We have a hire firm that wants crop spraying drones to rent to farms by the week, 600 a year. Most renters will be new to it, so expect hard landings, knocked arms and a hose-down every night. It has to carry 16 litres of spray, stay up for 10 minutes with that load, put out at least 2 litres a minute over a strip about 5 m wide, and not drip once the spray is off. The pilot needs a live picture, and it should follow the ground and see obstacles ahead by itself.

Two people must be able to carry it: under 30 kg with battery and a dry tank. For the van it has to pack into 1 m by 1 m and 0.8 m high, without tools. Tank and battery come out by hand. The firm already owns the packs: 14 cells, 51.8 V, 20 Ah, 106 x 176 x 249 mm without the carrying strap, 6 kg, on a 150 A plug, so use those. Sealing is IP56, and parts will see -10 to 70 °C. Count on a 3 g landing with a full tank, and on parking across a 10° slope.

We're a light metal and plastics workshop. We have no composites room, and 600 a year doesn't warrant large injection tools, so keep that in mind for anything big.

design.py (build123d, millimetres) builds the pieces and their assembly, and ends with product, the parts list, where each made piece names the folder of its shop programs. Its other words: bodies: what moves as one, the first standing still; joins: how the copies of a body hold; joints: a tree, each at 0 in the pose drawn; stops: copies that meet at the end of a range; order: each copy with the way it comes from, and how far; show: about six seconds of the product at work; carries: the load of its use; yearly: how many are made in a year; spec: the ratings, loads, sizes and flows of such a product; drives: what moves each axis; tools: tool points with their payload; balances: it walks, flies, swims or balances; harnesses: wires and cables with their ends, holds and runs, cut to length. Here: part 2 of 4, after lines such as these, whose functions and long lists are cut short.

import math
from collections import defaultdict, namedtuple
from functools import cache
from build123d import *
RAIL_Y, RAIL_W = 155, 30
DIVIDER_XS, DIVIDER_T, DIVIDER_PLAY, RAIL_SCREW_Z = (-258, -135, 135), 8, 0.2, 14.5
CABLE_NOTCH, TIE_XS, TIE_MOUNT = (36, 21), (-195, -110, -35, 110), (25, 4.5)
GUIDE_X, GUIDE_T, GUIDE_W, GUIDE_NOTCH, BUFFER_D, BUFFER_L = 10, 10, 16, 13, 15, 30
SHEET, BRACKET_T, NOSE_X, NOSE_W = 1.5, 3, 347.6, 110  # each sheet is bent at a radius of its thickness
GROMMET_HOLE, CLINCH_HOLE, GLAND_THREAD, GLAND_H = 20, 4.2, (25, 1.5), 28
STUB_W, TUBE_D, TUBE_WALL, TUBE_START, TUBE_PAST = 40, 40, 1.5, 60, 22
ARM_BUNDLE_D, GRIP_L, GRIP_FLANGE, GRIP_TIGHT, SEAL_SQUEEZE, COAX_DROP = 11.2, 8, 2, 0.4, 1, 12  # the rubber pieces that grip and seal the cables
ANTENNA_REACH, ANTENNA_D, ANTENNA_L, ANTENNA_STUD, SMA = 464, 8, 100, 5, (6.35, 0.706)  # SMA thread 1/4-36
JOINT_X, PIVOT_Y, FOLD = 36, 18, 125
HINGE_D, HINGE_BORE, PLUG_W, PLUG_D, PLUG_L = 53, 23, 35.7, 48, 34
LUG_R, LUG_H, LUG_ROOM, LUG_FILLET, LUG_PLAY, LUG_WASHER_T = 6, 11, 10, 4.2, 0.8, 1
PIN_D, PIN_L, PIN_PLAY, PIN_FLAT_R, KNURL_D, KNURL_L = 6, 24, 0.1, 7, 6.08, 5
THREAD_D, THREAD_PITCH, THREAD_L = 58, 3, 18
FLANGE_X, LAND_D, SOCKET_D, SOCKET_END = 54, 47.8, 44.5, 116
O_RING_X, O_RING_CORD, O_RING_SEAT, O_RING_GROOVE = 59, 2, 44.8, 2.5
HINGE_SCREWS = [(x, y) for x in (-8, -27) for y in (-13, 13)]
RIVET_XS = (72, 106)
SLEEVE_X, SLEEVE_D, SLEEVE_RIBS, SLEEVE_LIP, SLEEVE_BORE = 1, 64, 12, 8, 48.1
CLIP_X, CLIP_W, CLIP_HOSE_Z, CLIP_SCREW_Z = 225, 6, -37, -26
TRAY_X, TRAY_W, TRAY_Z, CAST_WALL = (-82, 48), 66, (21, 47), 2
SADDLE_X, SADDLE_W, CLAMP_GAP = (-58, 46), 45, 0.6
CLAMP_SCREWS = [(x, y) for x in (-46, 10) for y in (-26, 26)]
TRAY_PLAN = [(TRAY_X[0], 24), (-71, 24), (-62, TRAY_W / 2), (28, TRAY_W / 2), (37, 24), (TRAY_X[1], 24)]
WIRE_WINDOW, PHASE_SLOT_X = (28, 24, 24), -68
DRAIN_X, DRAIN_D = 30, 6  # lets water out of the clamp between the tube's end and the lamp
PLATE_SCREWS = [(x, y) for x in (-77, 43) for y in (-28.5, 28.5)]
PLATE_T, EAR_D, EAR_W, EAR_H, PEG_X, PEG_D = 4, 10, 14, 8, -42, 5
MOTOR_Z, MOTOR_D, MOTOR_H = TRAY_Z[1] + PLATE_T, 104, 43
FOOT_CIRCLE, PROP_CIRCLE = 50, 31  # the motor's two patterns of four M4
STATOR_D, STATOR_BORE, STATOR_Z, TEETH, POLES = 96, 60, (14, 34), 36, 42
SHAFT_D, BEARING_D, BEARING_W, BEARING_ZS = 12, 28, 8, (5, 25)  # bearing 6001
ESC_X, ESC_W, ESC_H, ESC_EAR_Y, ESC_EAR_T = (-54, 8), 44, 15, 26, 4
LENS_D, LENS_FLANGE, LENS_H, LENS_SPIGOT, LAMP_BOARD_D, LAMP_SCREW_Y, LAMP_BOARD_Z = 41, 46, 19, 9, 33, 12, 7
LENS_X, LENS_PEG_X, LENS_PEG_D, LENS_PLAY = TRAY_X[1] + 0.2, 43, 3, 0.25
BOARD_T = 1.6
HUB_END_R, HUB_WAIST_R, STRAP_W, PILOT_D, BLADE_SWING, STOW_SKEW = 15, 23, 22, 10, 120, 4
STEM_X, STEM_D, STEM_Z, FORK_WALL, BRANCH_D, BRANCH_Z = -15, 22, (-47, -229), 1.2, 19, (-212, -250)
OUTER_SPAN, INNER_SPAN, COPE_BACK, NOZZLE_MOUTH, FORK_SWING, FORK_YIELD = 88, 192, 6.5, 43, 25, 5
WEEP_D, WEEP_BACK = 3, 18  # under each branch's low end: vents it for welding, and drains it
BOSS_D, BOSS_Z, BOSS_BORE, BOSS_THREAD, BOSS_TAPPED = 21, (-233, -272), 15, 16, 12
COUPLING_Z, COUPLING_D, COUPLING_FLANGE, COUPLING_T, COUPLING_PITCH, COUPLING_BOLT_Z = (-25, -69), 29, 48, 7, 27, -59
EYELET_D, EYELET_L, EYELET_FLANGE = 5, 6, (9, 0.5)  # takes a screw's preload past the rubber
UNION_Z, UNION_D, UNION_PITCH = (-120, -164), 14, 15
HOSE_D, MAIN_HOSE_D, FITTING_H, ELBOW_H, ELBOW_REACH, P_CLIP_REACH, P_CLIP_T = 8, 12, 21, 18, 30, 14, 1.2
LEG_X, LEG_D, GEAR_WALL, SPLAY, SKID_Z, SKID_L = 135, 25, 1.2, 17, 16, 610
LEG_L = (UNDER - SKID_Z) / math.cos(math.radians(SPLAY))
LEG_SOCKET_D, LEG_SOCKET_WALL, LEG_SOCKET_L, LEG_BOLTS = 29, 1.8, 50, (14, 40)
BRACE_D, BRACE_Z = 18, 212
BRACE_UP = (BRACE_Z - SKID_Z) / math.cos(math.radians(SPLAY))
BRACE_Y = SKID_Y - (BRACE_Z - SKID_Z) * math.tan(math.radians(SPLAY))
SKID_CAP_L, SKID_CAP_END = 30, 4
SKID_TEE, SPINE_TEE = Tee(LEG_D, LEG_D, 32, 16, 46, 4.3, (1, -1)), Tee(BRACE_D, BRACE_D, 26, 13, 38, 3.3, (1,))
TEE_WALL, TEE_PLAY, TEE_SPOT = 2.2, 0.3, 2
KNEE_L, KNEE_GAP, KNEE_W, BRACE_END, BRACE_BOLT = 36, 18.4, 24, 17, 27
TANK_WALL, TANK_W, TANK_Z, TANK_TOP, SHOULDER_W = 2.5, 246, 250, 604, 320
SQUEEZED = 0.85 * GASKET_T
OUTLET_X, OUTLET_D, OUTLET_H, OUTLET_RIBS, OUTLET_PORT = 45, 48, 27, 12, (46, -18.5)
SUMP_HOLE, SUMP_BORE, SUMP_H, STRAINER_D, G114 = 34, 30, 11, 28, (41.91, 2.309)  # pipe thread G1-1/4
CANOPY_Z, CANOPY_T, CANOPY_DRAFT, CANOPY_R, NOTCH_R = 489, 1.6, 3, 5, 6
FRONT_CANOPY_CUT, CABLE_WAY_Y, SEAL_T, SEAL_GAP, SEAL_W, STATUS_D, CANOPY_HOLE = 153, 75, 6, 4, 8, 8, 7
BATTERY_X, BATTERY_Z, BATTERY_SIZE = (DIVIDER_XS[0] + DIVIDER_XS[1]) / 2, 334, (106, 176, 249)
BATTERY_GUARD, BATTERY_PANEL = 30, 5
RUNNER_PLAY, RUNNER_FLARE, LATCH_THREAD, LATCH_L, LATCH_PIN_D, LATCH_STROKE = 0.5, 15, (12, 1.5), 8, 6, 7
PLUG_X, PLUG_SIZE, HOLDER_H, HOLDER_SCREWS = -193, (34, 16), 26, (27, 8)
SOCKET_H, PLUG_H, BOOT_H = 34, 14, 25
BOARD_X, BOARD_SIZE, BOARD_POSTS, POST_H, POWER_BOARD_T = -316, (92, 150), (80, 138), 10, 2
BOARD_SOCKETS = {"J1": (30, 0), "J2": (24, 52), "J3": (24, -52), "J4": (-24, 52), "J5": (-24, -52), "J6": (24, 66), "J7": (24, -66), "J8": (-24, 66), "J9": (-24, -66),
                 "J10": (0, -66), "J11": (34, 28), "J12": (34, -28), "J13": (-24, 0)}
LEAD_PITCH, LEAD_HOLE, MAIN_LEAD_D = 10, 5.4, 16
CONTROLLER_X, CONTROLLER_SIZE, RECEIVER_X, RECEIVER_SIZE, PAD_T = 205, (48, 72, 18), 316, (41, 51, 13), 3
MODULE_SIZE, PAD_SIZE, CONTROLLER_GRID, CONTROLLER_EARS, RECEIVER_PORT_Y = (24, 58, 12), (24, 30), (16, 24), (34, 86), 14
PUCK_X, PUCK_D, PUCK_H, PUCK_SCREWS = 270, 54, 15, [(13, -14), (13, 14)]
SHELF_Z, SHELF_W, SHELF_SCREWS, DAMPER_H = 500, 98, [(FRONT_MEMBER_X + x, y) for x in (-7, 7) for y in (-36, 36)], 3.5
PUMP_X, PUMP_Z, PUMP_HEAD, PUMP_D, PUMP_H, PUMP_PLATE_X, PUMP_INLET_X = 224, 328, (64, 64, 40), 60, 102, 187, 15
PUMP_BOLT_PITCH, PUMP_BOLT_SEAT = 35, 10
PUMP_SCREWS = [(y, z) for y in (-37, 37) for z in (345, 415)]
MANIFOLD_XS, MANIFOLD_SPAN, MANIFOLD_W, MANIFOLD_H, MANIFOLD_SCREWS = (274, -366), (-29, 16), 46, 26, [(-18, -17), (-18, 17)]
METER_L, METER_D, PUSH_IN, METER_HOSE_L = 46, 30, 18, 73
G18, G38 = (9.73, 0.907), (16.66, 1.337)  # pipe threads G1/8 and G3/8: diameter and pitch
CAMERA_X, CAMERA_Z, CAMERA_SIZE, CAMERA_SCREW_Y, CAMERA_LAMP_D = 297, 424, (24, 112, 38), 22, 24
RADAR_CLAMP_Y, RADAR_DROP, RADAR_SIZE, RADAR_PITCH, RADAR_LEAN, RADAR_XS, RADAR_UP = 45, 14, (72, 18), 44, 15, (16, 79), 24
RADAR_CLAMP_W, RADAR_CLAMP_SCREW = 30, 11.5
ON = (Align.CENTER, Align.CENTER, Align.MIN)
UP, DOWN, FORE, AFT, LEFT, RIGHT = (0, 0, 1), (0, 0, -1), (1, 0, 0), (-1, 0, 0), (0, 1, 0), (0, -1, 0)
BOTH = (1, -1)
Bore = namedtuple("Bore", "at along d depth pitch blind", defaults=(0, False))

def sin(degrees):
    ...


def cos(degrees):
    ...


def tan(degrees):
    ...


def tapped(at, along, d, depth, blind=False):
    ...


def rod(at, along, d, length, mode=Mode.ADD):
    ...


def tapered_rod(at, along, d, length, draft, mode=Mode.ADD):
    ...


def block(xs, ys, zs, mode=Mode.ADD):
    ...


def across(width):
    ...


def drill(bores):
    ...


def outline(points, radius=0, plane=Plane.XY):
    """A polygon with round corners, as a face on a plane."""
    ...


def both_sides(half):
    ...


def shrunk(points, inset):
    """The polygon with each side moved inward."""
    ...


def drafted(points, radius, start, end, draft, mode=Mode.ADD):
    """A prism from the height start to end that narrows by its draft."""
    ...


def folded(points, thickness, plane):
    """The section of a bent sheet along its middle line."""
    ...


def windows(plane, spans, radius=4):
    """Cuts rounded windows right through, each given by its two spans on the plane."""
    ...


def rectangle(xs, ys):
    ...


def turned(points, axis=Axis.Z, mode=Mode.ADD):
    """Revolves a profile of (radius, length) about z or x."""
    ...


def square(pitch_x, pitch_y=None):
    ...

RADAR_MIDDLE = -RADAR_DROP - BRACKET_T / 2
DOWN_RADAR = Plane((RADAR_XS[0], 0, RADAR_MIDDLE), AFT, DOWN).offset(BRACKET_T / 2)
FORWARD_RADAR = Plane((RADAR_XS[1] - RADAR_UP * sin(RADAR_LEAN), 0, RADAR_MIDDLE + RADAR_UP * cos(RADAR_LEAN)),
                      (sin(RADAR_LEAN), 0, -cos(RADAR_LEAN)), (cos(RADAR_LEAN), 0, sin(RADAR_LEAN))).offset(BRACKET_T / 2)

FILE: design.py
def make_radar_bracket():
    """Hangs under the front brace, which runs along y through the origin."""
    rise = RADAR_UP + 20
    with BuildPart() as bracket:
        extrude(folded([(-20, RADAR_MIDDLE), (RADAR_XS[1], RADAR_MIDDLE), (RADAR_XS[1] - rise * sin(RADAR_LEAN), RADAR_MIDDLE + rise * cos(RADAR_LEAN))], BRACKET_T, Plane.XZ), 60, both=True)
        extrude(outline(both_sides([(-18, RADAR_CLAMP_Y + 7), (20, RADAR_CLAMP_Y + 7), (55, 30), (100, 30)]), 4), 60, both=True, mode=Mode.INTERSECT)
        windows(Plane.XY, [((26, 60), across(30))])
        drill([Bore((2 * x, 2 * y, -RADAR_DROP), DOWN, 3.6, BRACKET_T) for x, y in square(RADAR_CLAMP_SCREW, RADAR_CLAMP_Y)])
        drill([Bore(p.from_local_coords((0, s * RADAR_PITCH / 2)), -p.z_dir, 3.4, BRACKET_T) for p in (DOWN_RADAR, FORWARD_RADAR) for s in BOTH])
    return bracket.part


RADAR_CLAMP_BORES = [*(tapped((s * RADAR_CLAMP_SCREW, -RADAR_DROP, DIVIDER_T / 2), LEFT, 3, 7, True) for s in BOTH), tapped((0, RADAR_DROP, DIVIDER_T / 2), RIGHT, 4, 8)]


def make_radar_clamp():
    with BuildPart() as clamp:
        with BuildSketch():
            Rectangle(RADAR_CLAMP_W, 2 * RADAR_DROP)
            fillet(vertices().group_by(Axis.Y)[-1], 10)
            Circle(BRACE_D / 2 + 0.15, mode=Mode.SUBTRACT)
        extrude(amount=DIVIDER_T)
        drill(RADAR_CLAMP_BORES)
    return clamp.part


MANIFOLD_BORES = [*(Bore((0, s * MANIFOLD_W / 2, 0), (0, -s, 0), G18[0], 9, G18[1], True) for s in BOTH),
                  Bore((MANIFOLD_SPAN[0], 0, 0), FORE, G38[0], 11, G38[1], True), Bore((0, 0, -MANIFOLD_H / 2), UP, G38[0], 10, G38[1], True),
                  Bore((0, MANIFOLD_W / 2, 0), RIGHT, 6, MANIFOLD_W), Bore((MANIFOLD_SPAN[0], 0, 0), FORE, 7.5, -MANIFOLD_SPAN[0]),
                  *(Bore((x, y, -MANIFOLD_H / 2), UP, 3.4, MANIFOLD_H) for x, y in MANIFOLD_SCREWS)]


def make_manifold():  # two ports G3/8 and two G1/8
    with BuildPart() as manifold:
        block(MANIFOLD_SPAN, across(MANIFOLD_W), across(MANIFOLD_H))
        drill(MANIFOLD_BORES)
    return manifold.part


def make_distribution_board():
    with BuildPart() as board:
        extrude(outline(rectangle(*map(across, BOARD_SIZE)), 4), POWER_BOARD_T)
        drill([Bore((x, y, 0), UP, 3.2, POWER_BOARD_T) for x, y in square(*BOARD_POSTS)])
        drill([Bore((BOARD_SOCKETS["J1"][0], y, 0), UP, LEAD_HOLE, POWER_BOARD_T) for y in across(LEAD_PITCH)])
    return board.part


# ---------------------------------------------------------------- Landing gear


def round_tube(d, wall, span, bores=(), bevel=0):
    """A tube along x; the bevel slants its far end."""
    with BuildPart() as tube:
        rod((span[0], 0, 0), FORE, d, span[1] - span[0] + d * bool(bevel))
        rod((span[0], 0, 0), FORE, d - 2 * wall, span[1] - span[0] + d, Mode.SUBTRACT)
        if bevel:
            split(bisect_by=Plane((span[1], 0, 0), z_dir=(1, 0, -tan(bevel))), keep=Keep.BOTTOM)
        drill(bores)
    return tube.part


def cross_bores(tee, xs, way):
    """Holes for a tee's bolts or rivets, from the side of a tube that faces the way."""
    return [Bore(Vector(x, 0, 0) + Vector(way) * tee.through / 2, -Vector(way), tee.hole, len(tee.sides) * tee.through / 2) for x in xs]


def tee_screw_at(tee):
    return (tee.seat + tee.mouth) / 2


# A leg's x runs up from the skid's axis, and its z points outward
LEG_SPAN, LEG_SOCKET_SPAN = (SKID_TEE.seat, LEG_L), (LEG_L - LEG_SOCKET_L, LEG_L)
BRACE_SPAN, SPINE_SPAN = across(2 * (BRACE_Y - BRACE_END)), across(2 * (LEG_X - SPINE_TEE.seat))
LEG_BOLT_BORES = [Bore((LEG_L - x, 0, LEG_SOCKET_D / 2), DOWN, 4.3, LEG_SOCKET_D) for x in LEG_BOLTS]
LEG_BORES = [*LEG_BOLT_BORES, *cross_bores(SKID_TEE, [tee_screw_at(SKID_TEE)], DOWN), *cross_bores(SKID_TEE, [BRACE_UP], RIGHT)]
SKID_BORES = cross_bores(SKID_TEE, across(2 * LEG_X), LEFT)
BRACE_BORES = [*(Bore((x, BRACE_D / 2, 0), RIGHT, 4.3, BRACE_D) for x in across(2 * (BRACE_Y - BRACE_BOLT))), *cross_bores(SPINE_TEE, [0], DOWN)]
SPINE_BORES = cross_bores(SPINE_TEE, across(2 * (LEG_X - tee_screw_at(SPINE_TEE))), DOWN)


def make_leg():
    return round_tube(LEG_D, TUBE_WALL, LEG_SPAN, LEG_BORES, -SPLAY)


def make_leg_socket():
    return round_tube(LEG_SOCKET_D, LEG_SOCKET_WALL, LEG_SOCKET_SPAN, LEG_BOLT_BORES, -SPLAY)


def make_skid():
    return round_tube(LEG_D, GEAR_WALL, across(SKID_L), SKID_BORES)


def make_cross_brace():
    return round_tube(BRACE_D, GEAR_WALL, BRACE_SPAN, BRACE_BORES)


def make_spine():
    return round_tube(BRACE_D, GEAR_WALL, SPINE_SPAN, SPINE_BORES)


def tee_screws(tee):
    """The seat of each rivet or nut, on the side toward +y."""
    return [Vector(0, d / 2 + TEE_SPOT, z) for z, d in ((0, tee.through), (tee_screw_at(tee), tee.ending))]


def spot_faced_hole(tee, at):
    for s in tee.sides:
        tapered_rod((0, s * at.Y, at.Z), (0, s, 0), 8.6, 3, -10, Mode.SUBTRACT)
        rod((0, s * at.Y, at.Z), (0, -s, 0), tee.hole, at.Y / 2, Mode.SUBTRACT)


def collar(bore, length):
    r, half = bore / 2 + TEE_WALL + 0.4, length / 2
    turned([(0, -half - r * tan(1.5)), (r, -half), (r, half), (0, half + r * tan(1.5))], Axis.X)


def tube_tee(tee):
    """One tube runs through along x; the other ends on a seat in the socket."""
    with BuildPart() as part:
        collar(tee.through, tee.length)
        rod((0, 0, 0), UP, tee.ending + 2 * TEE_WALL + TEE_PLAY, tee.mouth)
        rod((-tee.length, 0, 0), FORE, tee.through + TEE_PLAY, 2 * tee.length, Mode.SUBTRACT)
        rod((0, 0, tee.seat), UP, tee.ending + TEE_PLAY, tee.mouth, Mode.SUBTRACT)
        tapered_rod((0, 0, tee.seat), DOWN, tee.ending - 2, tee.seat, 1, Mode.SUBTRACT)
        for at in tee_screws(tee):
            spot_faced_hole(tee, at)
    return part.part


def make_skid_tee():
    return tube_tee(SKID_TEE)


def make_brace_clamp():
    """A collar on the leg, which runs along x; the brace is bolted between its ears."""
    x, z, half = BRACE_BOLT * sin(SPLAY), BRACE_BOLT * cos(SPLAY), KNEE_L / 2 - 0.5
    with BuildPart() as clamp:
        collar(LEG_D, KNEE_L)
        extrude(outline([(-half, -2), (half, -2), (half, z + 9), (x - 8, z + 9), (-half, 15)], 6, Plane.XZ), KNEE_W / 2, both=True)
        block(across(2 * KNEE_L), across(KNEE_GAP), (0, 2 * z), Mode.SUBTRACT)
        drill([Bore((-KNEE_L, 0, 0), FORE, LEG_D + TEE_PLAY, 2 * KNEE_L), Bore((x, -KNEE_W, z), LEFT, 4.3, 2 * KNEE_W)])
        spot_faced_hole(SKID_TEE, tee_screws(SKID_TEE)[0])
    return clamp.part


def make_spine_tee():
    return tube_tee(SPINE_TEE)


def make_skid_cap():
    with BuildPart() as cap:
        rod((0, 0, SKID_CAP_END), DOWN, 2 * SKID_Z, SKID_CAP_L)
        fillet(cap.edges().sort_by(Axis.Z)[-1], 4)
        rod((0, 0, 0), DOWN, LEG_D - 0.4, SKID_CAP_L, Mode.SUBTRACT)
    return cap.part


# ---------------------------------------------------------------- Arm fold


def knuckle_plan(way):
    """What stays of a hinge half that lies toward way * x of the joint: its face, its lug, and the slant that stops the fold."""
    slant = (180 - FOLD) / 2
    with BuildSketch() as plan:
        add(outline([(JOINT_X + way * x, y) for x, y in ((0, -40), (0, PIVOT_Y), (30, PIVOT_Y + 30 * tan(slant)), (120, PIVOT_Y + 30 * tan(slant)), (120, -40))]))
        with Locations((JOINT_X, PIVOT_Y)):
            Circle(LUG_R)
        corners = [Vector(JOINT_X, PIVOT_Y - LUG_R), Vector(JOINT_X + way * LUG_R * cos(slant), PIVOT_Y + LUG_R * sin(slant))]
        fillet([plan.vertices().sort_by_distance(c)[0] for c in corners], LUG_FILLET)
    return plan.sketch


ROOT_PROFILE = [(PLUG_D / 2 - 3, -PLUG_L), (PLUG_D / 2, 3 - PLUG_L), (PLUG_D / 2, 0), (THREAD_D / 2 - 2, 0), (THREAD_D / 2, 2), (THREAD_D / 2, THREAD_L - 1.5),
                (HINGE_D / 2, THREAD_L), (HINGE_D / 2, JOINT_X + LUG_R + 1)]
# The sleeve draws on a 45 degree cone, and rides up to it over two long tapers
SOCKET_PROFILE = [(HINGE_D / 2, JOINT_X - LUG_R - 1), (HINGE_D / 2, FLANGE_X), (LAND_D / 2, FLANGE_X + (HINGE_D - LAND_D) / 2), (LAND_D / 2, FLANGE_X + SLEEVE_LIP),
                  (SOCKET_D / 2, FLANGE_X + SLEEVE_LIP + 6), (SOCKET_D / 2, SOCKET_END - 6), (TUBE_D / 2 + 0.7, SOCKET_END)]
SOCKET_BORE = [(TUBE_D / 2 + 0.3, SOCKET_END), (TUBE_D / 2 + 0.1, SOCKET_END - 0.5), (TUBE_D / 2 + 0.1, TUBE_START), (HINGE_BORE / 2, TUBE_START)]  # 0.1 of glue all round
ROOT_BORES = [tapped((x, y, s * PLUG_W / 2), (0, 0, -s), 4, 9.5, True) for x, y in HINGE_SCREWS for s in BOTH]
RIVET_BORES = [Bore((x, s * SOCKET_D / 2, 0), (0, -s, 0), 3.3, 5) for x in RIVET_XS for s in BOTH]


def cable_mouth(way):
    """The bore of the hinge half that lies toward way * x, chamfered where the cables bend over it."""
    return [(HINGE_BORE / 2 + 1, JOINT_X - way * (LUG_R + 1)), (HINGE_BORE / 2 + 1, JOINT_X), (HINGE_BORE / 2, JOINT_X + way * 1.5)]


def make_hinge_root():
    with BuildPart() as root:
        turned([(HINGE_BORE / 2, -PLUG_L), *ROOT_PROFILE, *cable_mouth(-1)], Axis.X)
        with BuildSketch(Plane.YZ):
            Rectangle(2 * PLUG_W, 2 * PLUG_W)
            Rectangle(PLUG_W, PLUG_W, mode=Mode.SUBTRACT)
        extrude(amount=-PLUG_L, mode=Mode.SUBTRACT)
        extrude(knuckle_plan(-1), THREAD_D, both=True, mode=Mode.INTERSECT)
        block((JOINT_X - LUG_ROOM, 2 * JOINT_X), (0, THREAD_D), across(LUG_H + 2 * LUG_PLAY), Mode.SUBTRACT)
        for s in BOTH:
            rod((JOINT_X, PIVOT_Y, s * PIN_L / 2), (0, 0, s), 2 * PIN_FLAT_R, PIN_L, Mode.SUBTRACT)
        drill([*ROOT_BORES, Bore((JOINT_X, PIVOT_Y, PIN_L), DOWN, PIN_D, 2 * PIN_L)])
    return root.part


def make_hinge_socket():
    with BuildPart() as socket:
        turned([*cable_mouth(1)[::-1], *SOCKET_PROFILE, *SOCKET_BORE], Axis.X)
        turned(rectangle((O_RING_SEAT / 2, LAND_D), [O_RING_X + x for x in across(O_RING_GROOVE)]), Axis.X, Mode.SUBTRACT)
        extrude(knuckle_plan(1), THREAD_D, both=True, mode=Mode.INTERSECT)
        for s in BOTH:
            rod((JOINT_X, PIVOT_Y, s * LUG_H / 2), (0, 0, s), 2 * LUG_ROOM, PIN_L, Mode.SUBTRACT)
        drill([*RIVET_BORES, Bore((JOINT_X, PIVOT_Y, PIN_L), DOWN, PIN_D + PIN_PLAY, 2 * PIN_L)])
    return socket.part


# The sleeve's bore from the thread's minor diameter on: a close fit over both knuckles, the cone, and the lip with its lead-in for the O-ring
SLEEVE_MINOR, SLEEVE_END = THREAD_D - THREAD_PITCH, FLANGE_X + SLEEVE_LIP
SLEEVE_SEAT = [(SLEEVE_MINOR / 2, THREAD_L + 6), (HINGE_D / 2 + 0.1, THREAD_L + 8), (HINGE_D / 2 + 0.1, FLANGE_X - 0.1), (HINGE_D / 2 - 1.8, FLANGE_X + 1.8),
               (SLEEVE_BORE / 2, FLANGE_X + 4), (SLEEVE_BORE / 2, SLEEVE_END)]
SLEEVE_THREAD_BORE = [(THREAD_D / 2, 0), (THREAD_D / 2, THREAD_L + 3), (SLEEVE_MINOR / 2, THREAD_L + 3), *SLEEVE_SEAT]


def make_lock_sleeve(bore=SLEEVE_THREAD_BORE):
    """About z, which runs along the arm from the stub's end."""
    r = SLEEVE_D / 2
    with BuildPart() as rib:
        loft([outline(rectangle((r - 2.5, r + high), across(wide)), plane=Plane.XY.offset(z)) for z, high, wide in ((SLEEVE_X, 0.8, 5), (SLEEVE_END - 12, -0.9, 4))])
    with BuildPart() as sleeve:
        turned([(0, SLEEVE_X), (r, SLEEVE_X), (r - 0.3, THREAD_L + 3), (r - 1.2, THREAD_L + 9), (r - 1.6, SLEEVE_END - 6), (r - 5, SLEEVE_END), (0, SLEEVE_END)])
        with PolarLocations(0, SLEEVE_RIBS, 15):
            add(rib.part)
        turned([(0, 0), *bore, (0, SLEEVE_END)], mode=Mode.SUBTRACT)
    return sleeve.part


def make_sleeve_o_ring():  # drags on the sleeve's lip over its last turn, so that it can't shake loose
    with BuildPart() as ring:
        Torus((O_RING_SEAT + O_RING_CORD) / 2, O_RING_CORD / 2)
    return ring.part


def arm_tube(arm):
    return round_tube(TUBE_D, TUBE_WALL, (TUBE_START, arm.reach + TUBE_PAST), [*RIVET_BORES, Bore((arm.reach + PEG_X, 0, -TUBE_D / 2), UP, PEG_D + 0.2, 4)])


CLIP_BORES = [Bore((-4, CLIP_SCREW_Z, 0), FORE, 3.2, 9)]


def clip_band():
    """A slit band round the arm, with an eye for the hose under it; the arm runs along z."""
    with BuildPart() as clip:
        with BuildSketch():
            Circle(TUBE_D / 2 + 2)
            add(outline(rectangle((-4, -1), (-TUBE_D / 2, CLIP_SCREW_Z - 3.5))))
            add(outline(rectangle((0.5, 5), (-TUBE_D / 2, CLIP_HOSE_Z))))
            with Locations((0, CLIP_HOSE_Z)):
                Circle(HOSE_D / 2 + 2)
                Circle(HOSE_D / 2, mode=Mode.SUBTRACT)
            Circle(TUBE_D / 2, mode=Mode.SUBTRACT)
            add(outline(rectangle((-1, 0.5), (0, CLIP_SCREW_Z))), mode=Mode.SUBTRACT)
        extrude(amount=CLIP_W / 2, both=True)
    return clip.part


def make_hose_clip():
    with BuildPart() as clip:
        add(clip_band())
        drill(CLIP_BORES)
    return clip.part


# ---------------------------------------------------------------- Motor base and lamp

BASE_BORES = [*(tapped((x, y, CLAMP_GAP), UP, 4, 12) for x, y in CLAMP_SCREWS), *(Bore((x, y, TRAY_Z[1]), DOWN, 3.4, 5) for x, y in PLATE_SCREWS)]
CAP_BORES = [*(Bore((x, y, -CLAMP_GAP), DOWN, 4.5, EAR_H) for x, y in CLAMP_SCREWS), *(tapped((STEM_X + x, y, COUPLING_Z[0]), UP, 3, 13) for x, y in square(COUPLING_PITCH)),
             Bore((DRAIN_X, 0, -SADDLE_W / 2), UP, DRAIN_D, 2 * CAST_WALL)]


def base_casting():
    """A tray for the speed controller on the upper half of the tube clamp."""
    plan, saddle = both_sides(TRAY_PLAN), rectangle(SADDLE_X, across(SADDLE_W))
    with BuildPart() as pockets:
        drafted(shrunk(saddle, CAST_WALL - 0.5), 2, TRAY_Z[0] + 4, 14.5, 3)
        rod((TRAY_X[0], 0, 0), FORE, TUBE_D + 2 * CAST_WALL, 200, Mode.SUBTRACT)
    with BuildPart() as base:
        drafted(plan, 4, TRAY_Z[1], TRAY_Z[0], 1.2)
        drafted(shrunk(rectangle(TRAY_X, across(TRAY_W)), -0.5), 4, TRAY_Z[1], TRAY_Z[1] - 4, 3)
        drafted(shrunk(saddle, -0.5), 3, TRAY_Z[0] + 1, CLAMP_GAP, 1.2)
        for x, y in CLAMP_SCREWS:
            tapered_rod((x, y, TRAY_Z[0] + 1), DOWN, EAR_D + 1, TRAY_Z[0] + 1 - CLAMP_GAP, 1.3)
        drafted(shrunk(plan, CAST_WALL - 0.2), 3, TRAY_Z[1], TRAY_Z[0] + CAST_WALL, 2, Mode.SUBTRACT)
        add(pockets.part, mode=Mode.SUBTRACT)
        rod((TRAY_X[0], 0, 0), FORE, TUBE_D, 200, Mode.SUBTRACT)
        drafted(rectangle([WIRE_WINDOW[0] + x for x in across(WIRE_WINDOW[1])], across(WIRE_WINDOW[2])), 5, TRAY_Z[0] + 4, 15, 3, Mode.SUBTRACT)
        for x, y in CLAMP_SCREWS:
            tapered_rod((x, y, TRAY_Z[0] + 4), DOWN, 6.6, 15, 2.5, Mode.SUBTRACT)
            tapered_rod((x, y, 10), DOWN, 3.2, 10, 2, Mode.SUBTRACT)
    return base.part


def make_motor_base():
    with BuildPart() as base:
        add(base_casting())
        drill(BASE_BORES)
    return base.part


def cap_casting():
    """The lower half of the tube clamp, with pegs that enter the tube and the lens, and a seat for the fork's coupling."""
    with BuildPart() as cap:
        rod((TRAY_X[0], 0, 0), FORE, SADDLE_W - 0.5, 200)
        drafted(rectangle(SADDLE_X, across(2 * SADDLE_W)), 0, -CLAMP_GAP, -SADDLE_W, 1.5, Mode.INTERSECT)
        for x, y in CLAMP_SCREWS:
            drafted(rectangle((x - EAR_W / 2, x + EAR_W / 2), (0.4 * y, y + math.copysign(EAR_D / 2, y))), 4.5, -CLAMP_GAP, -CLAMP_GAP - EAR_H, 2)
        for x, y in square(COUPLING_PITCH):
            tapered_rod((STEM_X + x, y, -10), DOWN, 7, -10 - COUPLING_Z[0], 1.5)
        for x in (STEM_X - COUPLING_PITCH / 2, STEM_X, STEM_X + COUPLING_PITCH / 2):
            drafted(rectangle((x - 1.5, x + 1.5), across(COUPLING_PITCH)), 0, -15, COUPLING_Z[0], 2)
        rod((TRAY_X[0], 0, 0), FORE, TUBE_D, 200, Mode.SUBTRACT)
        for x, d in ((PEG_X, PEG_D), (LENS_PEG_X, LENS_PEG_D)):
            tapered_rod((x, 0, -TUBE_D / 2 - 0.5), UP, d, 2.2, 5)
        for x, y in CLAMP_SCREWS:
            tapered_rod((x, y, -CLAMP_GAP - EAR_H), UP, 4, EAR_H, 3, Mode.SUBTRACT)
    return cap.part


def make_clamp_cap():
    with BuildPart() as cap:
        add(cap_casting())
        drill(CAP_BORES)
    return cap.part


ESC_SCREWS = [(sum(ESC_X) / 2, s * ESC_EAR_Y) for s in BOTH]
PLATE_BORES = [tapped((x, y, 0), UP, 3, PLATE_T + 1) for x, y in PLATE_SCREWS + ESC_SCREWS]
FOOT_SCREWS, COUNTERSINK = square(FOOT_CIRCLE * sin(45)), 9.2


def plate_blank():
    with BuildPart() as plate:
        extrude(outline(shrunk(rectangle(TRAY_X, across(TRAY_W)), -0.5), 4), PLATE_T)
        windows(Plane.XY, [((PHASE_SLOT_X - 5, PHASE_SLOT_X + 7), across(20))])
    return plate.part


def make_motor_plate():
    with BuildPart() as plate:
        add(plate_blank())
        drill(PLATE_BORES)
        with Locations(*(Plane((x, y, 0), z_dir=DOWN) for x, y in FOOT_SCREWS)):
            CounterSinkHole(2.25, COUNTERSINK / 2, counter_sink_angle=90)
    return plate.part


LENS_BORES = [Bore((TUBE_D / 2, 0, LENS_PEG_X - LENS_X), AFT, LENS_PEG_D + 0.2, 3)]


def lens_moulding():
    """Shines along z, and x points down. Its spigot lies slack in the clamp, on a peg and a bed of silicone."""
    with BuildPart() as room:
        tapered_rod((0, 0, -LENS_SPIGOT), UP, TUBE_D - 3.4, LENS_SPIGOT + LENS_H - 2, 1)
        fillet(room.edges().sort_by(Axis.Z)[-1], 2.5)
    with BuildPart() as lens:
        tapered_rod((0, 0, 0), UP, LENS_D, LENS_H, 1.5)
        fillet(lens.edges().sort_by(Axis.Z)[-1], 5)
        tapered_rod((0, 0, 0), UP, LENS_FLANGE, 2, 2)
        drafted(rectangle((15, 37), across(20)), 4, 0, 2, 2)
        for angle in range(30, 360, 60):
            tapered_rod((LENS_D / 2 * cos(angle), LENS_D / 2 * sin(angle), 0), UP, 3, 11, 2)
        tapered_rod((0, 0, 0), DOWN, TUBE_D - LENS_PLAY, LENS_SPIGOT, 0.6)
        add(room.part, mode=Mode.SUBTRACT)
        for s in BOTH:
            tapered_rod((0, s * LAMP_SCREW_Y, LENS_H - 1), DOWN, 4.8, LENS_H - 1 - LAMP_BOARD_Z - BOARD_T, 1)
            rod((0, s * LAMP_SCREW_Y, LAMP_BOARD_Z + BOARD_T), UP, 1.8, 6, Mode.SUBTRACT)
    return lens.part


def make_lamp_lens():
    with BuildPart() as lens:
        add(lens_moulding())
        drill(LENS_BORES)
    return lens.part


def make_lamp_board():
    with BuildPart() as board:
        Cylinder(LAMP_BOARD_D / 2, BOARD_T, align=ON)
        drill([Bore((0, s * LAMP_SCREW_Y, 0), UP, 2.7, BOARD_T) for s in BOTH])
    return board.part


# ---------------------------------------------------------------- Nozzle fork


def make_fork_coupling():
    with BuildPart() as coupling:
        top, low = COUPLING_Z
        turned([(6, top), (COUPLING_FLANGE / 2, top), (COUPLING_FLANGE / 2, top - COUPLING_T), (COUPLING_D / 2, top - COUPLING_T), (COUPLING_D / 2, low),
                (STEM_D / 2 - 0.15, low), (STEM_D / 2 - 0.15, STEM_Z[0]), (6, STEM_Z[0])])
        drill([*(Bore((x, y, top), DOWN, EYELET_D, COUPLING_T) for x, y in square(COUPLING_PITCH)), Bore((0, -COUPLING_D, COUPLING_BOLT_Z), LEFT, 4.2, 2 * COUPLING_D)])
    return coupling.part


STEM_SPAN = (-STEM_Z[0], -STEM_Z[1])
STEM_BORES = [Bore((-COUPLING_BOLT_Z, STEM_D / 2, 0), RIGHT, 4.3, STEM_D)]


def make_fork_stem():
    return round_tube(STEM_D, FORK_WALL, STEM_SPAN, STEM_BORES)


def branch_slope(span):
    return math.degrees(math.atan2(BRANCH_Z[0] - BRANCH_Z[1], span))


def branch_cuts(span):
    """A branch's sawn ends, the copes that fit it to the stem and to the boss, and its weep hole."""
    slope = branch_slope(span)
    length, upright = span / cos(slope), Vector(-sin(slope), 0, cos(slope))
    copes = [Bore(Vector(x, 0, 0) + upright * 18, -upright, d, 36) for x, d in ((0, STEM_D), (length, BOSS_D))]
    return (COPE_BACK, length - COPE_BACK), [*copes, Bore((length - WEEP_BACK, 0, -BRANCH_D / 2), UP, WEEP_D, 2 * FORK_WALL)]


def make_outer_branch():
    return round_tube(BRANCH_D, FORK_WALL, *branch_cuts(OUTER_SPAN))


def make_inner_branch():
    return round_tube(BRANCH_D, FORK_WALL, *branch_cuts(INNER_SPAN))


BOSS_L = BOSS_Z[0] - BOSS_Z[1]


def make_nozzle_boss():
    r = BOSS_D / 2
    with BuildPart() as boss:
        turned([(BOSS_THREAD / 2, 0), (r - 1.5, 0), (r, 4), (r, BOSS_L - 0.5), (r - 0.5, BOSS_L), (BOSS_BORE / 2, BOSS_L), (BOSS_BORE / 2, BOSS_TAPPED), (BOSS_THREAD / 2, BOSS_TAPPED)])
    return boss.part


# ---------------------------------------------------------------- Bought: screws and small parts

HEADS = {"ISO4762": {3: (5.5, 3), 4: (7, 4), 5: (8.5, 5)}, "ISO7380": {3: (5.7, 1.65), 4: (7.6, 2.2)}, "TAPPING": {2.2: (4.2, 1.8), 2.9: (5.5, 2.4)}}
WASHER_M5 = (5.3, 10, 1)


def hexagon(flats, start, end, mode=Mode.ADD):
    extrude(outline([(flats / 2 / cos(30) * cos(60 * k), flats / 2 / cos(30) * sin(60 * k)) for k in range(6)], plane=Plane.XY.offset(start)), end - start, mode=mode)


def make_screw(size):
    standard, numbers = size.split()
    d, length = map(float, numbers.lstrip("M").split("x"))
    head, high = HEADS.get(standard, {}).get(d, (d, 0))
    r, h = d / 2, head / 2
    tip = [(0.2 * r, -length), (r, 0.8 * d - length)] if standard == "TAPPING" else [(0.76 * r, -length), (r, 0.12 * d - length)]
    crown = {"ISO4762": [(r, 0), (h, 0), (h, 0.9 * high), (0.9 * h, high)], "ISO7380": [(r, 0), (h, 0), (h, 0.15 * high), (0.9 * h, 0.4 * high), (0.45 * h, high)],
             "TAPPING": [(r, 0), (h, 0), (h, 0.58 * high), (0.67 * h, high)], "ISO10642": [(r, -0.62 * d), (1.12 * d, 0)], "ISO4026": [(r, 0)]}[standard]
    with BuildPart() as screw:
        turned([(0, -length), *tip, *crown, (0, high)])
        hexagon((0.8 if standard == "ISO4762" else 0.55) * d, high - 0.45 * d, high, Mode.SUBTRACT)
    return screw.part


def make_lock_nut(d, flats):
    with BuildPart() as nut:
        hexagon(flats, 0, 0.8 * d)
        Cylinder(flats / 2 - 0.3, d + 1, align=ON)
        Cylinder(d / 2, d + 1, align=ON, mode=Mode.SUBTRACT)
    return nut.part


def lathed(points):
    with BuildPart() as part:
        turned(points)
    return part.part


def make_clinch_nut():  # pressed in, it holds by a clinching ring that is not drawn
    return lathed([(1.5, -0.9), (CLINCH_HOLE / 2, -0.9), (CLINCH_HOLE / 2, 0), (3.15, 0), (3.15, 1.5), (1.5, 1.5)])


def make_hinge_pin():  # the knurl is drawn smooth
    r = PIN_D / 2
    return lathed([(0, 0), (r - 0.6, 0), (r, 0.6), (r, PIN_L - KNURL_L - 0.5), (KNURL_D / 2, PIN_L - KNURL_L), (KNURL_D / 2, PIN_L - 0.6), (r - 0.6, PIN_L), (0, PIN_L)])


def make_blind_rivet(grip):
    back = -grip - 0.1
    return lathed([(1, 1.3), (2.1, 1.1), (3.35, 0.45), (3.35, 0), (1.6, 0), (1.6, back), (2.3, back - 0.3), (2.3, back - 1.5), (1.7, back - 3.2), (1, back - 3.2)])


def make_eyelet():
    r, top = EYELET_FLANGE[0] / 2, EYELET_L + EYELET_FLANGE[1]
    return lathed([(1.6, 0), (EYELET_D / 2, 0), (EYELET_D / 2, EYELET_L), (r, EYELET_L), (r, top), (1.6, top)])


def make_tank_buffer():
    r = BUFFER_D / 2
    return lathed([(2, 0), (r, 0), (r, BUFFER_L - 1.5), (r - 1.5, BUFFER_L), (0, BUFFER_L), (0, 6), (2, 6)])


def make_board_post():
    with BuildPart() as post:
        hexagon(5.5, 0, POST_H)
        Cylinder(1.5, POST_H, align=ON, mode=Mode.SUBTRACT)
    return post.part


def grommet(bore, hole, outside, panel, over, under):
    return lathed([(bore / 2, over), (outside / 2, over), (outside / 2, 0), (hole / 2, 0), (hole / 2, -panel), (outside / 2, -panel), (outside / 2, -panel - under), (bore / 2, -panel - under)])

def make_screw_grommet():
    return grommet(EYELET_D, CANOPY_HOLE, 10, CANOPY_T, 1, DAMPER_H + 0.1)


def tube_plug(bore, seat, flange):  # its gripping ribs are drawn smooth
    return lathed([(bore / 2, 1.5), (flange / 2 - 1, 1.5), (flange / 2, 0), (seat / 2, 0), (seat / 2, -5), (seat / 2 - 1, -7), (seat / 2 - 2, -7), (seat / 2 - 2, 0), (bore / 2, 0)])


def make_tie_mount():
    side, high = TIE_MOUNT
    with BuildPart() as mount:
        extrude(outline(rectangle(across(side), across(side)), 3), 1.5)
        block(across(11), across(9), (0, high))
        block(across(6), across(side), (1.5, high - 1.2), Mode.SUBTRACT)
    return mount.part


def make_p_clip():
    """The screw stands on the origin; the hose runs along y."""
    r = MAIN_HOSE_D / 2
    with BuildPart() as clip:
        rod((-P_CLIP_REACH, -5, r + P_CLIP_T), LEFT, 2 * (r + P_CLIP_T), 10)
        block((-P_CLIP_REACH, 5), across(10), (0, 2 * P_CLIP_T))
        drill([Bore((-P_CLIP_REACH, -5, r + P_CLIP_T), LEFT, 2 * r, 10), Bore((0, 0, 0), UP, 4.4, 5)])
    return clip.part


# ---------------------------------------------------------------- Bought: motor and speed controller, their insides


def make_stator_carrier():
    low, high = BEARING_ZS
    with BuildPart() as carrier:
        r, seat = BEARING_D / 2, STATOR_BORE / 2
        turned([(r, 0), (32, 0), (42, 8), (42, 9.5), (39, 9.5), (31, 2.5), (r + 3, 2.5), (r + 3, 12), (seat + 1, 12), (seat + 1, STATOR_Z[0]), (seat, STATOR_Z[0]), (seat, STATOR_Z[1]),
                (seat - 2, STATOR_Z[1]), (seat - 2, STATOR_Z[0]), (r + 3, STATOR_Z[0]), (r + 3, high + BEARING_W), (r, high + BEARING_W), (r, high), (r - 1.5, high),
                (r - 1.5, low + BEARING_W), (r, low + BEARING_W)])
        extrude(outline(rectangle((PHASE_SLOT_X - 9, -31), across(30)), 4), 9)  # the phase leads' cover
        with Locations((0, 0, 5.5)), PolarLocations(38, 14, -140, 280, endpoint=True):
            Box(12, 9, 3, mode=Mode.SUBTRACT)  # cooling air enters here
        for x, y in FOOT_SCREWS:
            rod((x, y, 0), UP, 9, 13)
        drill([Bore((x, y, 0), UP, 4, 10) for x, y in FOOT_SCREWS])
    return carrier.part


def make_stator_core():
    with BuildPart() as core:
        with BuildSketch(Plane.XY.offset(STATOR_Z[0])):
            Circle(STATOR_D / 2)
            Circle(STATOR_BORE / 2, mode=Mode.SUBTRACT)
            with PolarLocations(0, TEETH, 180 / TEETH):
                add(outline(both_sides([(33.5, 1.3), (46.3, 2.4), (46.3, 0.9), (STATOR_D / 2 + 1, 0.9)])), mode=Mode.SUBTRACT)
        extrude(amount=STATOR_Z[1] - STATOR_Z[0])
    return core.part


def make_stator_winding():
    with BuildPart() as coil:
        block((35, 45.5), across(5.8), (STATOR_Z[0] - 3, STATOR_Z[1] + 3))
        block((30, 50), across(3.3), STATOR_Z, Mode.SUBTRACT)
    with BuildPart() as winding:
        with PolarLocations(0, TEETH):
            add(coil.part)
        turned(rectangle((33, 36), (STATOR_Z[0] - 3.5, STATOR_Z[0] - 1)))
    return winding.part


def make_motor_bell():
    r, low = MOTOR_D / 2 - 1, STATOR_Z[1]
    with BuildPart() as bell:
        turned([(SHAFT_D / 2, MOTOR_H), (r - 2, MOTOR_H), (r, MOTOR_H - 2), (r, low), (r - 2, low), (r - 2, MOTOR_H - 4), (r - 4, MOTOR_H - 2), (22, MOTOR_H - 2),
                (20, MOTOR_H - 8), (SHAFT_D / 2, MOTOR_H - 8)])
        with Locations((0, 0, low)), PolarLocations(r, 18, 10):
            Box(8, 11, 5, mode=Mode.SUBTRACT)  # cooling air leaves here
        drill([Bore((x, y, MOTOR_H), DOWN, 4, 8) for x, y in square(PROP_CIRCLE * sin(45))])
    return bell.part


def make_flux_ring():
    return lathed(rectangle((MOTOR_D / 2 - 1.5, MOTOR_D / 2), (11, STATOR_Z[1])))


def make_magnet_ring():
    with BuildPart() as ring:
        turned(rectangle((STATOR_D / 2 + 0.4, MOTOR_D / 2 - 1.5), STATOR_Z))
        with PolarLocations(STATOR_D / 2, POLES, 180 / POLES):
            Box(4, 1.2, 2 * MOTOR_H, mode=Mode.SUBTRACT)
    return ring.part


def make_motor_shaft():
    r, collar = SHAFT_D / 2, BEARING_ZS[1] + BEARING_W
    return lathed([(2.5, BEARING_ZS[0]), (r, BEARING_ZS[0]), (r, collar), (r + 2, collar), (r + 2, MOTOR_H - 8), (r, MOTOR_H - 8), (r, MOTOR_H), (PILOT_D / 2 - 0.05, MOTOR_H),
                   (PILOT_D / 2 - 0.05, MOTOR_H + 3.5), (PILOT_D / 2 - 0.5, MOTOR_H + 4), (0, MOTOR_H + 4), (0, BEARING_ZS[0] + 11), (2.5, BEARING_ZS[0] + 11)])


def make_shaft_retainer():
    return lathed([(0, -3), (8, -3), (8, 0), (2.5, 0), (2.5, 8), (0, 8)])


def cased(size, radius, sockets=()):
    """A sealed case standing on z = 0, with an M8 socket in its top at each place."""
    with BuildPart() as case:
        extrude(outline(rectangle(across(size[0]), across(size[1])), radius), size[2])
        chamfer(case.edges().group_by(Axis.Z)[-1], 1)
        drill([Bore(at, DOWN, 8.4, 7.2) for at in sockets])
    return case.part


def make_speed_controller():
    with BuildPart() as esc:
        add(cased((ESC_X[1] - ESC_X[0], ESC_W, ESC_H), 3))
        extrude(outline(rectangle(across(12), across(2 * ESC_EAR_Y + 8)), 3), ESC_EAR_T)
        drill([Bore((0, s * ESC_EAR_Y, 0), UP, 3.4, ESC_EAR_T) for s in BOTH])
    return esc.part


# ---------------------------------------------------------------- Bought: electronics

# The flight controller's sealed M8 sockets: column, row and pins
PORTS = {"power": (-1, 1, 4), "pump": (0, 1, 3), "meter": (1, 1, 3), "motors": (-1, -1, 8), "terrain": (0, -1, 4), "obstacle": (1, -1, 4), "satellite": (-1, 0, 6), "radio": (1, 0, 5)}


def port_at(name):
    return PORTS[name][0] * CONTROLLER_GRID[0], PORTS[name][1] * CONTROLLER_GRID[1], CONTROLLER_SIZE[2]


def make_flight_controller():
    """Its base plate stands on a rubber grommet at each corner."""
    with BuildPart() as controller:
        add(cased(CONTROLLER_SIZE, 4, [port_at(name) for name in PORTS]))
        extrude(outline(rectangle(across(CONTROLLER_SIZE[0]), across(CONTROLLER_EARS[1] + 14)), 4), CANOPY_T)
        drill([Bore((x, y, 0), UP, CANOPY_HOLE, CANOPY_T) for x, y in square(*CONTROLLER_EARS)])
    return controller.part


def make_radio_receiver():
    return cased(RECEIVER_SIZE, 3, [(0, s * RECEIVER_PORT_Y, RECEIVER_SIZE[2]) for s in BOTH])


def make_satellite_receiver():
    with BuildPart() as puck:
        Cylinder(PUCK_D / 2, PUCK_H, align=ON)
        fillet(puck.edges().sort_by(Axis.Z)[-1], 5)
        drill([Bore((x, y, 0), UP, 3, 6) for x, y in PUCK_SCREWS])
    return puck.part


def make_status_lamp():
    return lathed([(0, -4), (5.5, -4), (5.5, 0), (STATUS_D / 2, 0), (STATUS_D / 2, RAIL_W), (3.4, RAIL_W), (3.4, RAIL_W + 1), (2, RAIL_W + 2.5), (0, RAIL_W + 2.5)])


def make_antenna():
    r = ANTENNA_D / 2
    return lathed([(0, ANTENNA_STUD), (SMA[0] / 2, ANTENNA_STUD), (SMA[0] / 2, 0), (r + 1, 0), (r + 1, -12), (r, -14), (r, 2 - ANTENNA_L), (r - 2, -ANTENNA_L), (0, -ANTENNA_L)])


def make_radar():
    with BuildPart() as radar:
        add(cased((RADAR_SIZE[0], *RADAR_SIZE), 7))
        extrude(outline(rectangle(*[across(RADAR_SIZE[0] - 12)] * 2), 4, Plane.XY.offset(RADAR_SIZE[1] - 0.6)), 1, mode=Mode.SUBTRACT)
        with BuildSketch(Plane.XY.offset(6)):  # the seam of its cover
            Rectangle(2 * RADAR_SIZE[0], 2 * RADAR_SIZE[0])
            RectangleRounded(RADAR_SIZE[0] - 1.6, RADAR_SIZE[0] - 1.6, 6.2, mode=Mode.SUBTRACT)
        extrude(amount=1, mode=Mode.SUBTRACT)
        drill([*(Bore((0, s * RADAR_PITCH / 2, 0), UP, 3, 7) for s in BOTH), *(Bore((x, y, 0), UP, 5, 2) for x, y in square(RADAR_SIZE[0] - 12))])
    return radar.part


def make_camera():
    """Looks along z, with a lamp at each side."""
    deep, wide, high = CAMERA_SIZE
    with BuildPart() as camera:
        with BuildSketch():
            SlotOverall(wide, high, rotation=90)
            RectangleRounded(high + 12, wide / 2, 9)
        extrude(amount=deep)
        chamfer(camera.edges().group_by(Axis.Z)[-1], 2)
        turned([(0, deep), (11, deep), (10, deep + 6), (6, deep + 6), (5, deep + 4), (0, deep + 5)])
        drill([*(Bore((0, s * (wide - high) / 2, deep), DOWN, CAMERA_LAMP_D, 3) for s in BOTH), *(Bore((0, s * CAMERA_SCREW_Y, 0), UP, 3, 7) for s in BOTH)])
    return camera.part


def make_battery():
    deep, wide, high = BATTERY_SIZE
    with BuildPart() as battery:
        extrude(outline(rectangle(across(deep), across(wide)), 7), high)
        chamfer(battery.edges().group_by(Axis.Z)[-1] + battery.edges().group_by(Axis.Z)[0], 4)
        for s in BOTH:  # panels between the corner guards
            block((s * (deep / 2 - 2), s * deep), across(wide - 36), (BATTERY_GUARD, high - 36), Mode.SUBTRACT)
            block(across(deep - 36), (s * (wide / 2 - BATTERY_PANEL), s * wide), (BATTERY_GUARD, high - 36), Mode.SUBTRACT)
            block((s * 16, s * deep), across(wide - 70), (high - 4, high), Mode.SUBTRACT)
        for y, d in ((-30, 12), (-8, 4), (4, 4), (16, 4), (28, 4)):  # the switch and the charge lamps
            rod((-32, y, high - 4), UP, d, 1)
        with BuildSketch(Plane((0, 0, high), LEFT, FORE)):  # the carrying strap
            with BuildLine():
                for half, rise in ((62, 28), (56, 25)):
                    ThreePointArc((-half, 0), (0, rise), (half, 0))
                for s in BOTH:
                    Line((s * 56, 0), (s * 62, 0))
            make_face()
        extrude(amount=11, both=True)
    return battery.part


def make_latch_body():
    """An index plunger."""
    r = LATCH_THREAD[0] / 2
    with BuildPart() as body:
        hexagon(17, 0, 5)
        turned([(0, -LATCH_L), (r, -LATCH_L), (r, 14), (0, 14)])
        drill([Bore((0, 0, -LATCH_L), UP, LATCH_PIN_D + 0.1, 30), Bore((0, 0, -2), UP, 8.4, LATCH_STROKE + 2)])
    return body.part


def make_latch_pin():
    r, tip = LATCH_PIN_D / 2, -LATCH_L - LATCH_STROKE
    return lathed([(0, tip), (r - 0.5, tip), (r, tip + 0.5), (r, -2), (4, -2), (4, 0), (r, 0), (r, 14), (7, 14), (7, 21), (12.5, 25), (12.5, 28), (9, 30), (0, 30)])


def thin_nut(size, flats, thickness):
    with BuildPart() as nut:
        hexagon(flats, 0, thickness)
        Cylinder(size[0] / 2, thickness, align=ON, mode=Mode.SUBTRACT)
    return nut.part


def make_cable_gland():
    """Hangs under the floor, whose underside lies on z = 0. Its insert has a hole for each wire, drawn as one"""
    r = GLAND_THREAD[0] / 2
    with BuildPart() as gland:
        turned([(0, 8), (r, 8), (r, -21), (14, -21), (r - 1, -GLAND_H), (0, -GLAND_H)])
        hexagon(30, -4, 0)
        hexagon(30, -21, -9)
        drill([Bore((0, 0, 8), DOWN, 20, GLAND_H), Bore((0, 0, 0), DOWN, MAIN_LEAD_D, GLAND_H)])
    return gland.part


def make_bay_vent():  # a membrane under its cap lets the sealed bay breathe
    return lathed([(0, -GRIP_L), (1.7, -GRIP_L), (2.1, 1 - GRIP_L), (2.1, 0), (4.5, 0), (4.5, 2), (3.5, 3), (0, 3)])


def plug_section(inset, z):
    return outline(shrunk(rectangle(*map(across, PLUG_SIZE)), inset), 3, Plane.XY.offset(z))


def make_battery_socket():
    """Its waist, between two ribs, lies in the holder."""
    with BuildPart() as socket:
        extrude(plug_section(0, -SOCKET_H / 2), SOCKET_H)
        for s in BOTH:
            block(across(PLUG_SIZE[0] - 8), (0, -PLUG_SIZE[1] / 2 - SHEET), (s * (HOLDER_H / 2 + 0.2), s * SOCKET_H / 2))
        extrude(plug_section(2, SOCKET_H / 2), -14, mode=Mode.SUBTRACT)
    return socket.part


def make_battery_plug():
    with BuildPart() as plug:
        extrude(plug_section(0, 0), PLUG_H)
        extrude(plug_section(1.98, 0), -13)
    return plug.part


def make_plug_boot():
    with BuildPart() as boot:
        extrude(plug_section(0, 0), 8)
        loft([plug_section(0, 8), outline(rectangle(across(22), across(PLUG_SIZE[1])), 7, Plane.XY.offset(BOOT_H))])
    return boot.part


def make_dust_cap():
    """Hangs by its tether beside the socket's boot, and shares its origin."""
    wide, deep = PLUG_SIZE
    with BuildPart() as cap:
        block((wide / 2, wide / 2 + 5), across(5), (4, 5.5))
        for inset, start, mode in ((0, 4, Mode.ADD), (1.5, 5.5, Mode.SUBTRACT)):
            extrude(outline(shrunk(rectangle(across(deep + 3), (0, wide + 3)), inset), 4.5 - inset, Plane.YZ.offset(wide / 2 + start)), 10, mode=mode)
    return cap.part


# ---------------------------------------------------------------- Bought: pump, fittings and nozzles


def make_pump_head():
    """The inlet is underneath and the outlet in front, both G3/8. The bypass valve in its left side opens from the outlet to the inlet at 4 bar. Their inside is"""
    x, y, z = PUMP_HEAD
    with BuildPart() as head:
        extrude(outline(rectangle(across(x), across(y)), 12), z)
        chamfer(head.edges().group_by(Axis.Z)[0], 3)
        rod((5, y / 2, z / 2), LEFT, 22, 9)
        rod((5, y / 2 + 9, z / 2), LEFT, 14, 8)
        drill([Bore((0, 0, 14), UP, 40, 14), Bore((0, 0, 20), UP, 8.1, z), Bore((PUMP_INLET_X, 0, 0), UP, G38[0], 10), Bore((PUMP_INLET_X, 0, 0), UP, 8, 16),
               Bore((x / 2, 0, z / 2), AFT, G38[0], 10), Bore((x / 2, 0, z / 2), AFT, 8, 16)])
        drill([Bore((u, v, 0), UP, d, depth) for u, v in square(PUMP_BOLT_PITCH) for d, depth in ((3.4, z), (6.5, PUMP_BOLT_SEAT))])
    return head.part


def make_pump_motor():
    back = PUMP_PLATE_X - PUMP_X
    with BuildPart() as motor:
        rod((0, 0, PUMP_HEAD[2]), UP, PUMP_D, PUMP_H - PUMP_HEAD[2])
        fillet(motor.edges().sort_by(Axis.Z)[-1], 9)
        block((back, -20), across(30), (PUMP_HEAD[2], PUMP_H - 12))
        extrude(outline(rectangle(across(2 * PUMP_SCREWS[-1][0] + 12), (PUMP_SCREWS[0][1] - PUMP_Z - 6, PUMP_SCREWS[-1][1] - PUMP_Z + 6)), 6, Plane.YZ.offset(back)), -back - PUMP_HEAD[0] / 2)
        drill([Bore((0, 0, PUMP_HEAD[2]), UP, 37, 44), Bore((0, 0, PUMP_HEAD[2]), UP, 8.1, 54), *(Bore((back, y, z - PUMP_Z), FORE, 4, 5) for y, z in PUMP_SCREWS)])
        drill([Bore((x, y, PUMP_HEAD[2]), UP, 3, 8) for x, y in square(PUMP_BOLT_PITCH)])
    return motor.part


def make_pump_rotor():
    with BuildPart() as rotor:
        rod((0, 0, 22), UP, 8, PUMP_HEAD[2] + 31)
        rod((0, 0, PUMP_HEAD[2] + 0.2), UP, 36, 43.6)
        rod((1.5, 0, 20), UP, 16, 7)  # the eccentric that works the diaphragm
    return rotor.part


def make_flow_meter():
    r = METER_D / 2
    with BuildPart() as meter:
        turned([(4, 7.5), (G38[0] / 2, 7.5), (G38[0] / 2, 0), (10, 0), (10, -4), (r, -6), (r, -28), (10.5, -31), (10.5, 3 - METER_L), (9, 3 - METER_L), (9, -METER_L), (4, -METER_L)])
        rod((0, 0, -METER_L), UP, MAIN_HOSE_D, PUSH_IN, Mode.SUBTRACT)
    return meter.part


def make_push_in_elbow():
    """Seats on z = 0; the hose goes in from +x."""
    with BuildPart() as elbow:
        hexagon(20, 0, 6)
        rod((0, 0, -8), UP, G38[0], 8)
        rod((0, 0, 6), UP, 19, ELBOW_H - 6)
        rod((-10, 0, ELBOW_H), FORE, 21, ELBOW_REACH + 7)
        rod((0, 0, ELBOW_H), FORE, 18, ELBOW_REACH)
        drill([Bore((0, 0, -8), UP, 7.6, ELBOW_H + 8), Bore((-4, 0, ELBOW_H), FORE, 8, ELBOW_REACH + 4), Bore((ELBOW_REACH, 0, ELBOW_H), AFT, MAIN_HOSE_D, PUSH_IN)])
    return elbow.part


def make_push_in_fitting():
    with BuildPart() as fitting:
        hexagon(14, 0, 5)
        turned([(0, -6), (G18[0] / 2, -6), (G18[0] / 2, 0), (6.9, 0), (6.9, FITTING_H - 2.5), (6, FITTING_H - 2.5), (6, FITTING_H), (0, FITTING_H)])
        drill([Bore((0, 0, FITTING_H), DOWN, HOSE_D, PUSH_IN), Bore((0, 0, FITTING_H), DOWN, 6, 30)])
    return fitting.part


def make_screw_plug():
    with BuildPart() as plug:
        turned([(0, -7.5), (G38[0] / 2, -7.5), (G38[0] / 2, 0), (11, 0), (11, 3), (0, 3)])
        hexagon(8, -3, 3, Mode.SUBTRACT)
    return plug.part


def make_y_union():
    """The inlet's mouth lies on z = 0 and the two outlets point down."""
    low = UNION_Z[1] - UNION_Z[0]
    with BuildPart() as union:
        rod((0, 0, 0), DOWN, UNION_D - 0.2, 22)
        with BuildSketch(Plane.XY.offset(low)):
            SlotCenterToCenter(UNION_PITCH, UNION_D)
        extrude(amount=25)
        drill([Bore((0, 0, 0), DOWN, HOSE_D, 16), Bore((0, 0, 0), DOWN, 5, 24), Bore((-UNION_PITCH / 2, 0, -24), FORE, 5.5, UNION_PITCH),
               *(Bore((s * UNION_PITCH / 2, 0, low), UP, HOSE_D, 23) for s in BOTH)])
    return union.part


def make_union_tie():
    """Round the stem, on the origin, and the union beside it along x."""
    apart = (STEM_D + UNION_D) / 2
    with BuildPart() as tie:
        with BuildSketch():
            for band, mode in ((1.2, Mode.ADD), (0, Mode.SUBTRACT)):
                big, small = STEM_D / 2 + band, UNION_D / 2 - 0.1 + band
                lean = math.degrees(math.acos((big - small) / apart))
                Circle(big, mode=mode)
                with Locations((apart, 0)):
                    Circle(small, mode=mode)
                add(outline(both_sides([(big * cos(lean), big * sin(lean)), (apart + small * cos(lean), small * sin(lean))])), mode=mode)
        extrude(amount=2.4, both=True)
        block((-STEM_D / 2 - 5, -STEM_D / 2 - 0.3), across(6), across(7))
    return tie.part


def make_nozzle_fitting():
    """Screws up through the boss, whose underside lies on z = 0, as for the nozzle's other parts. Its release collet stands out of the boss's top."""
    with BuildPart() as fitting:
        hexagon(18, -8, 0)
        turned([(0, -15), (G18[0] / 2, -15), (G18[0] / 2, -1), (BOSS_THREAD / 2, -1), (BOSS_THREAD / 2, 10), (7.2, 10), (7.2, NOZZLE_MOUTH - 3), (5, NOZZLE_MOUTH - 3),
                (5, NOZZLE_MOUTH - 1.5), (7, NOZZLE_MOUTH - 1.5), (7, NOZZLE_MOUTH), (0, NOZZLE_MOUTH)])
        drill([Bore((0, 0, NOZZLE_MOUTH), DOWN, HOSE_D, PUSH_IN), Bore((0, 0, -15), UP, 5, NOZZLE_MOUTH)])
    return fitting.part


def make_nozzle_body():
    with BuildPart() as body:
        turned([(0, -8), (8, -8), (8, -18), (9.5, -20), (9.5, -66), (0, -66)])
        rod((-11, 0, -34), FORE, 23, 27)
        rod((14, 0, -34), FORE, 29, 12)  # the check valve's nut and spring cap
        rod((26, 0, -34), FORE, 17, 9)
        for k in range(8):
            rod((14, 14 * cos(45 * k + 20), 14 * sin(45 * k + 20) - 34), FORE, 4, 12)
        rod((0, -12, -59), LEFT, 4, 24)  # the cap's bayonet lugs
        drill([Bore((0, 0, -8), DOWN, G18[0], 9), Bore((0, 0, -8), DOWN, 5, 60)])
    return body.part


def make_nozzle_cap():
    with BuildPart() as cap:
        turned([(0, -53), (13.5, -53), (13.5, -71), (10, -75), (0, -75)])
        extrude(outline(rectangle(across(5), across(39)), 2, Plane.XY.offset(-75)), 15)
        with Locations((0, 0, -71)), PolarLocations(13.5, 6):
            Cylinder(1.5, 11, align=ON)
        drill([Bore((0, 0, -53), DOWN, 19.1, 16), Bore((0, 0, -53), DOWN, 11, 22), Bore((0, -12.1, -59), LEFT, 4.1, 24.2)])
    return cap.part


def make_nozzle_tip():
    with BuildPart() as tip:
        turned([(2.5, -66), (7.5, -66), (7.5, -69), (5.45, -69), (5.45, -79), (4, -81), (0.5, -81), (0.5, -78), (2.5, -76)])
        extrude(outline([(0, -79), (-1.2, -82), (1.2, -82)], plane=Plane.XZ), 8, both=True, mode=Mode.SUBTRACT)  # the vee that spreads the fan
    return tip.part


def make_sump_boss():
    """Spin-welded from outside to the tank, whose underside lies on z = 0, as for the outlet's other parts"""
    bore, pilot, r = SUMP_BORE / 2, SUMP_HOLE / 2 - 0.1, G114[0] / 2
    return lathed([(bore, TANK_WALL), (pilot, TANK_WALL), (pilot, 0), (28, 0), (28, -2.5), (r, -2.5), (r, -SUMP_H), (bore, -SUMP_H)])


SUMP_SEAT = -SUMP_H - SQUEEZED


def make_tank_strainer():
    """Pressed into the outlet, and comes out with it from below"""
    r = STRAINER_D / 2
    with BuildPart() as strainer:
        turned([(r - 1.97, SUMP_SEAT - 6), (r - 1.97, SUMP_SEAT), (r, SUMP_SEAT), (r, 26), (r - 2, 28), (0, 28), (0, 26), (r - 2, 26), (r - 2, -2), (r - 3.5, -4), (r - 3.5, SUMP_SEAT - 6)])
        rod((0, 0, OUTLET_PORT[1]), FORE, 9, r, Mode.SUBTRACT)
        with Locations((0, 0, 12)), PolarLocations(r, 12, 15):
            Box(6, 1, 22, mode=Mode.SUBTRACT)
    return strainer.part
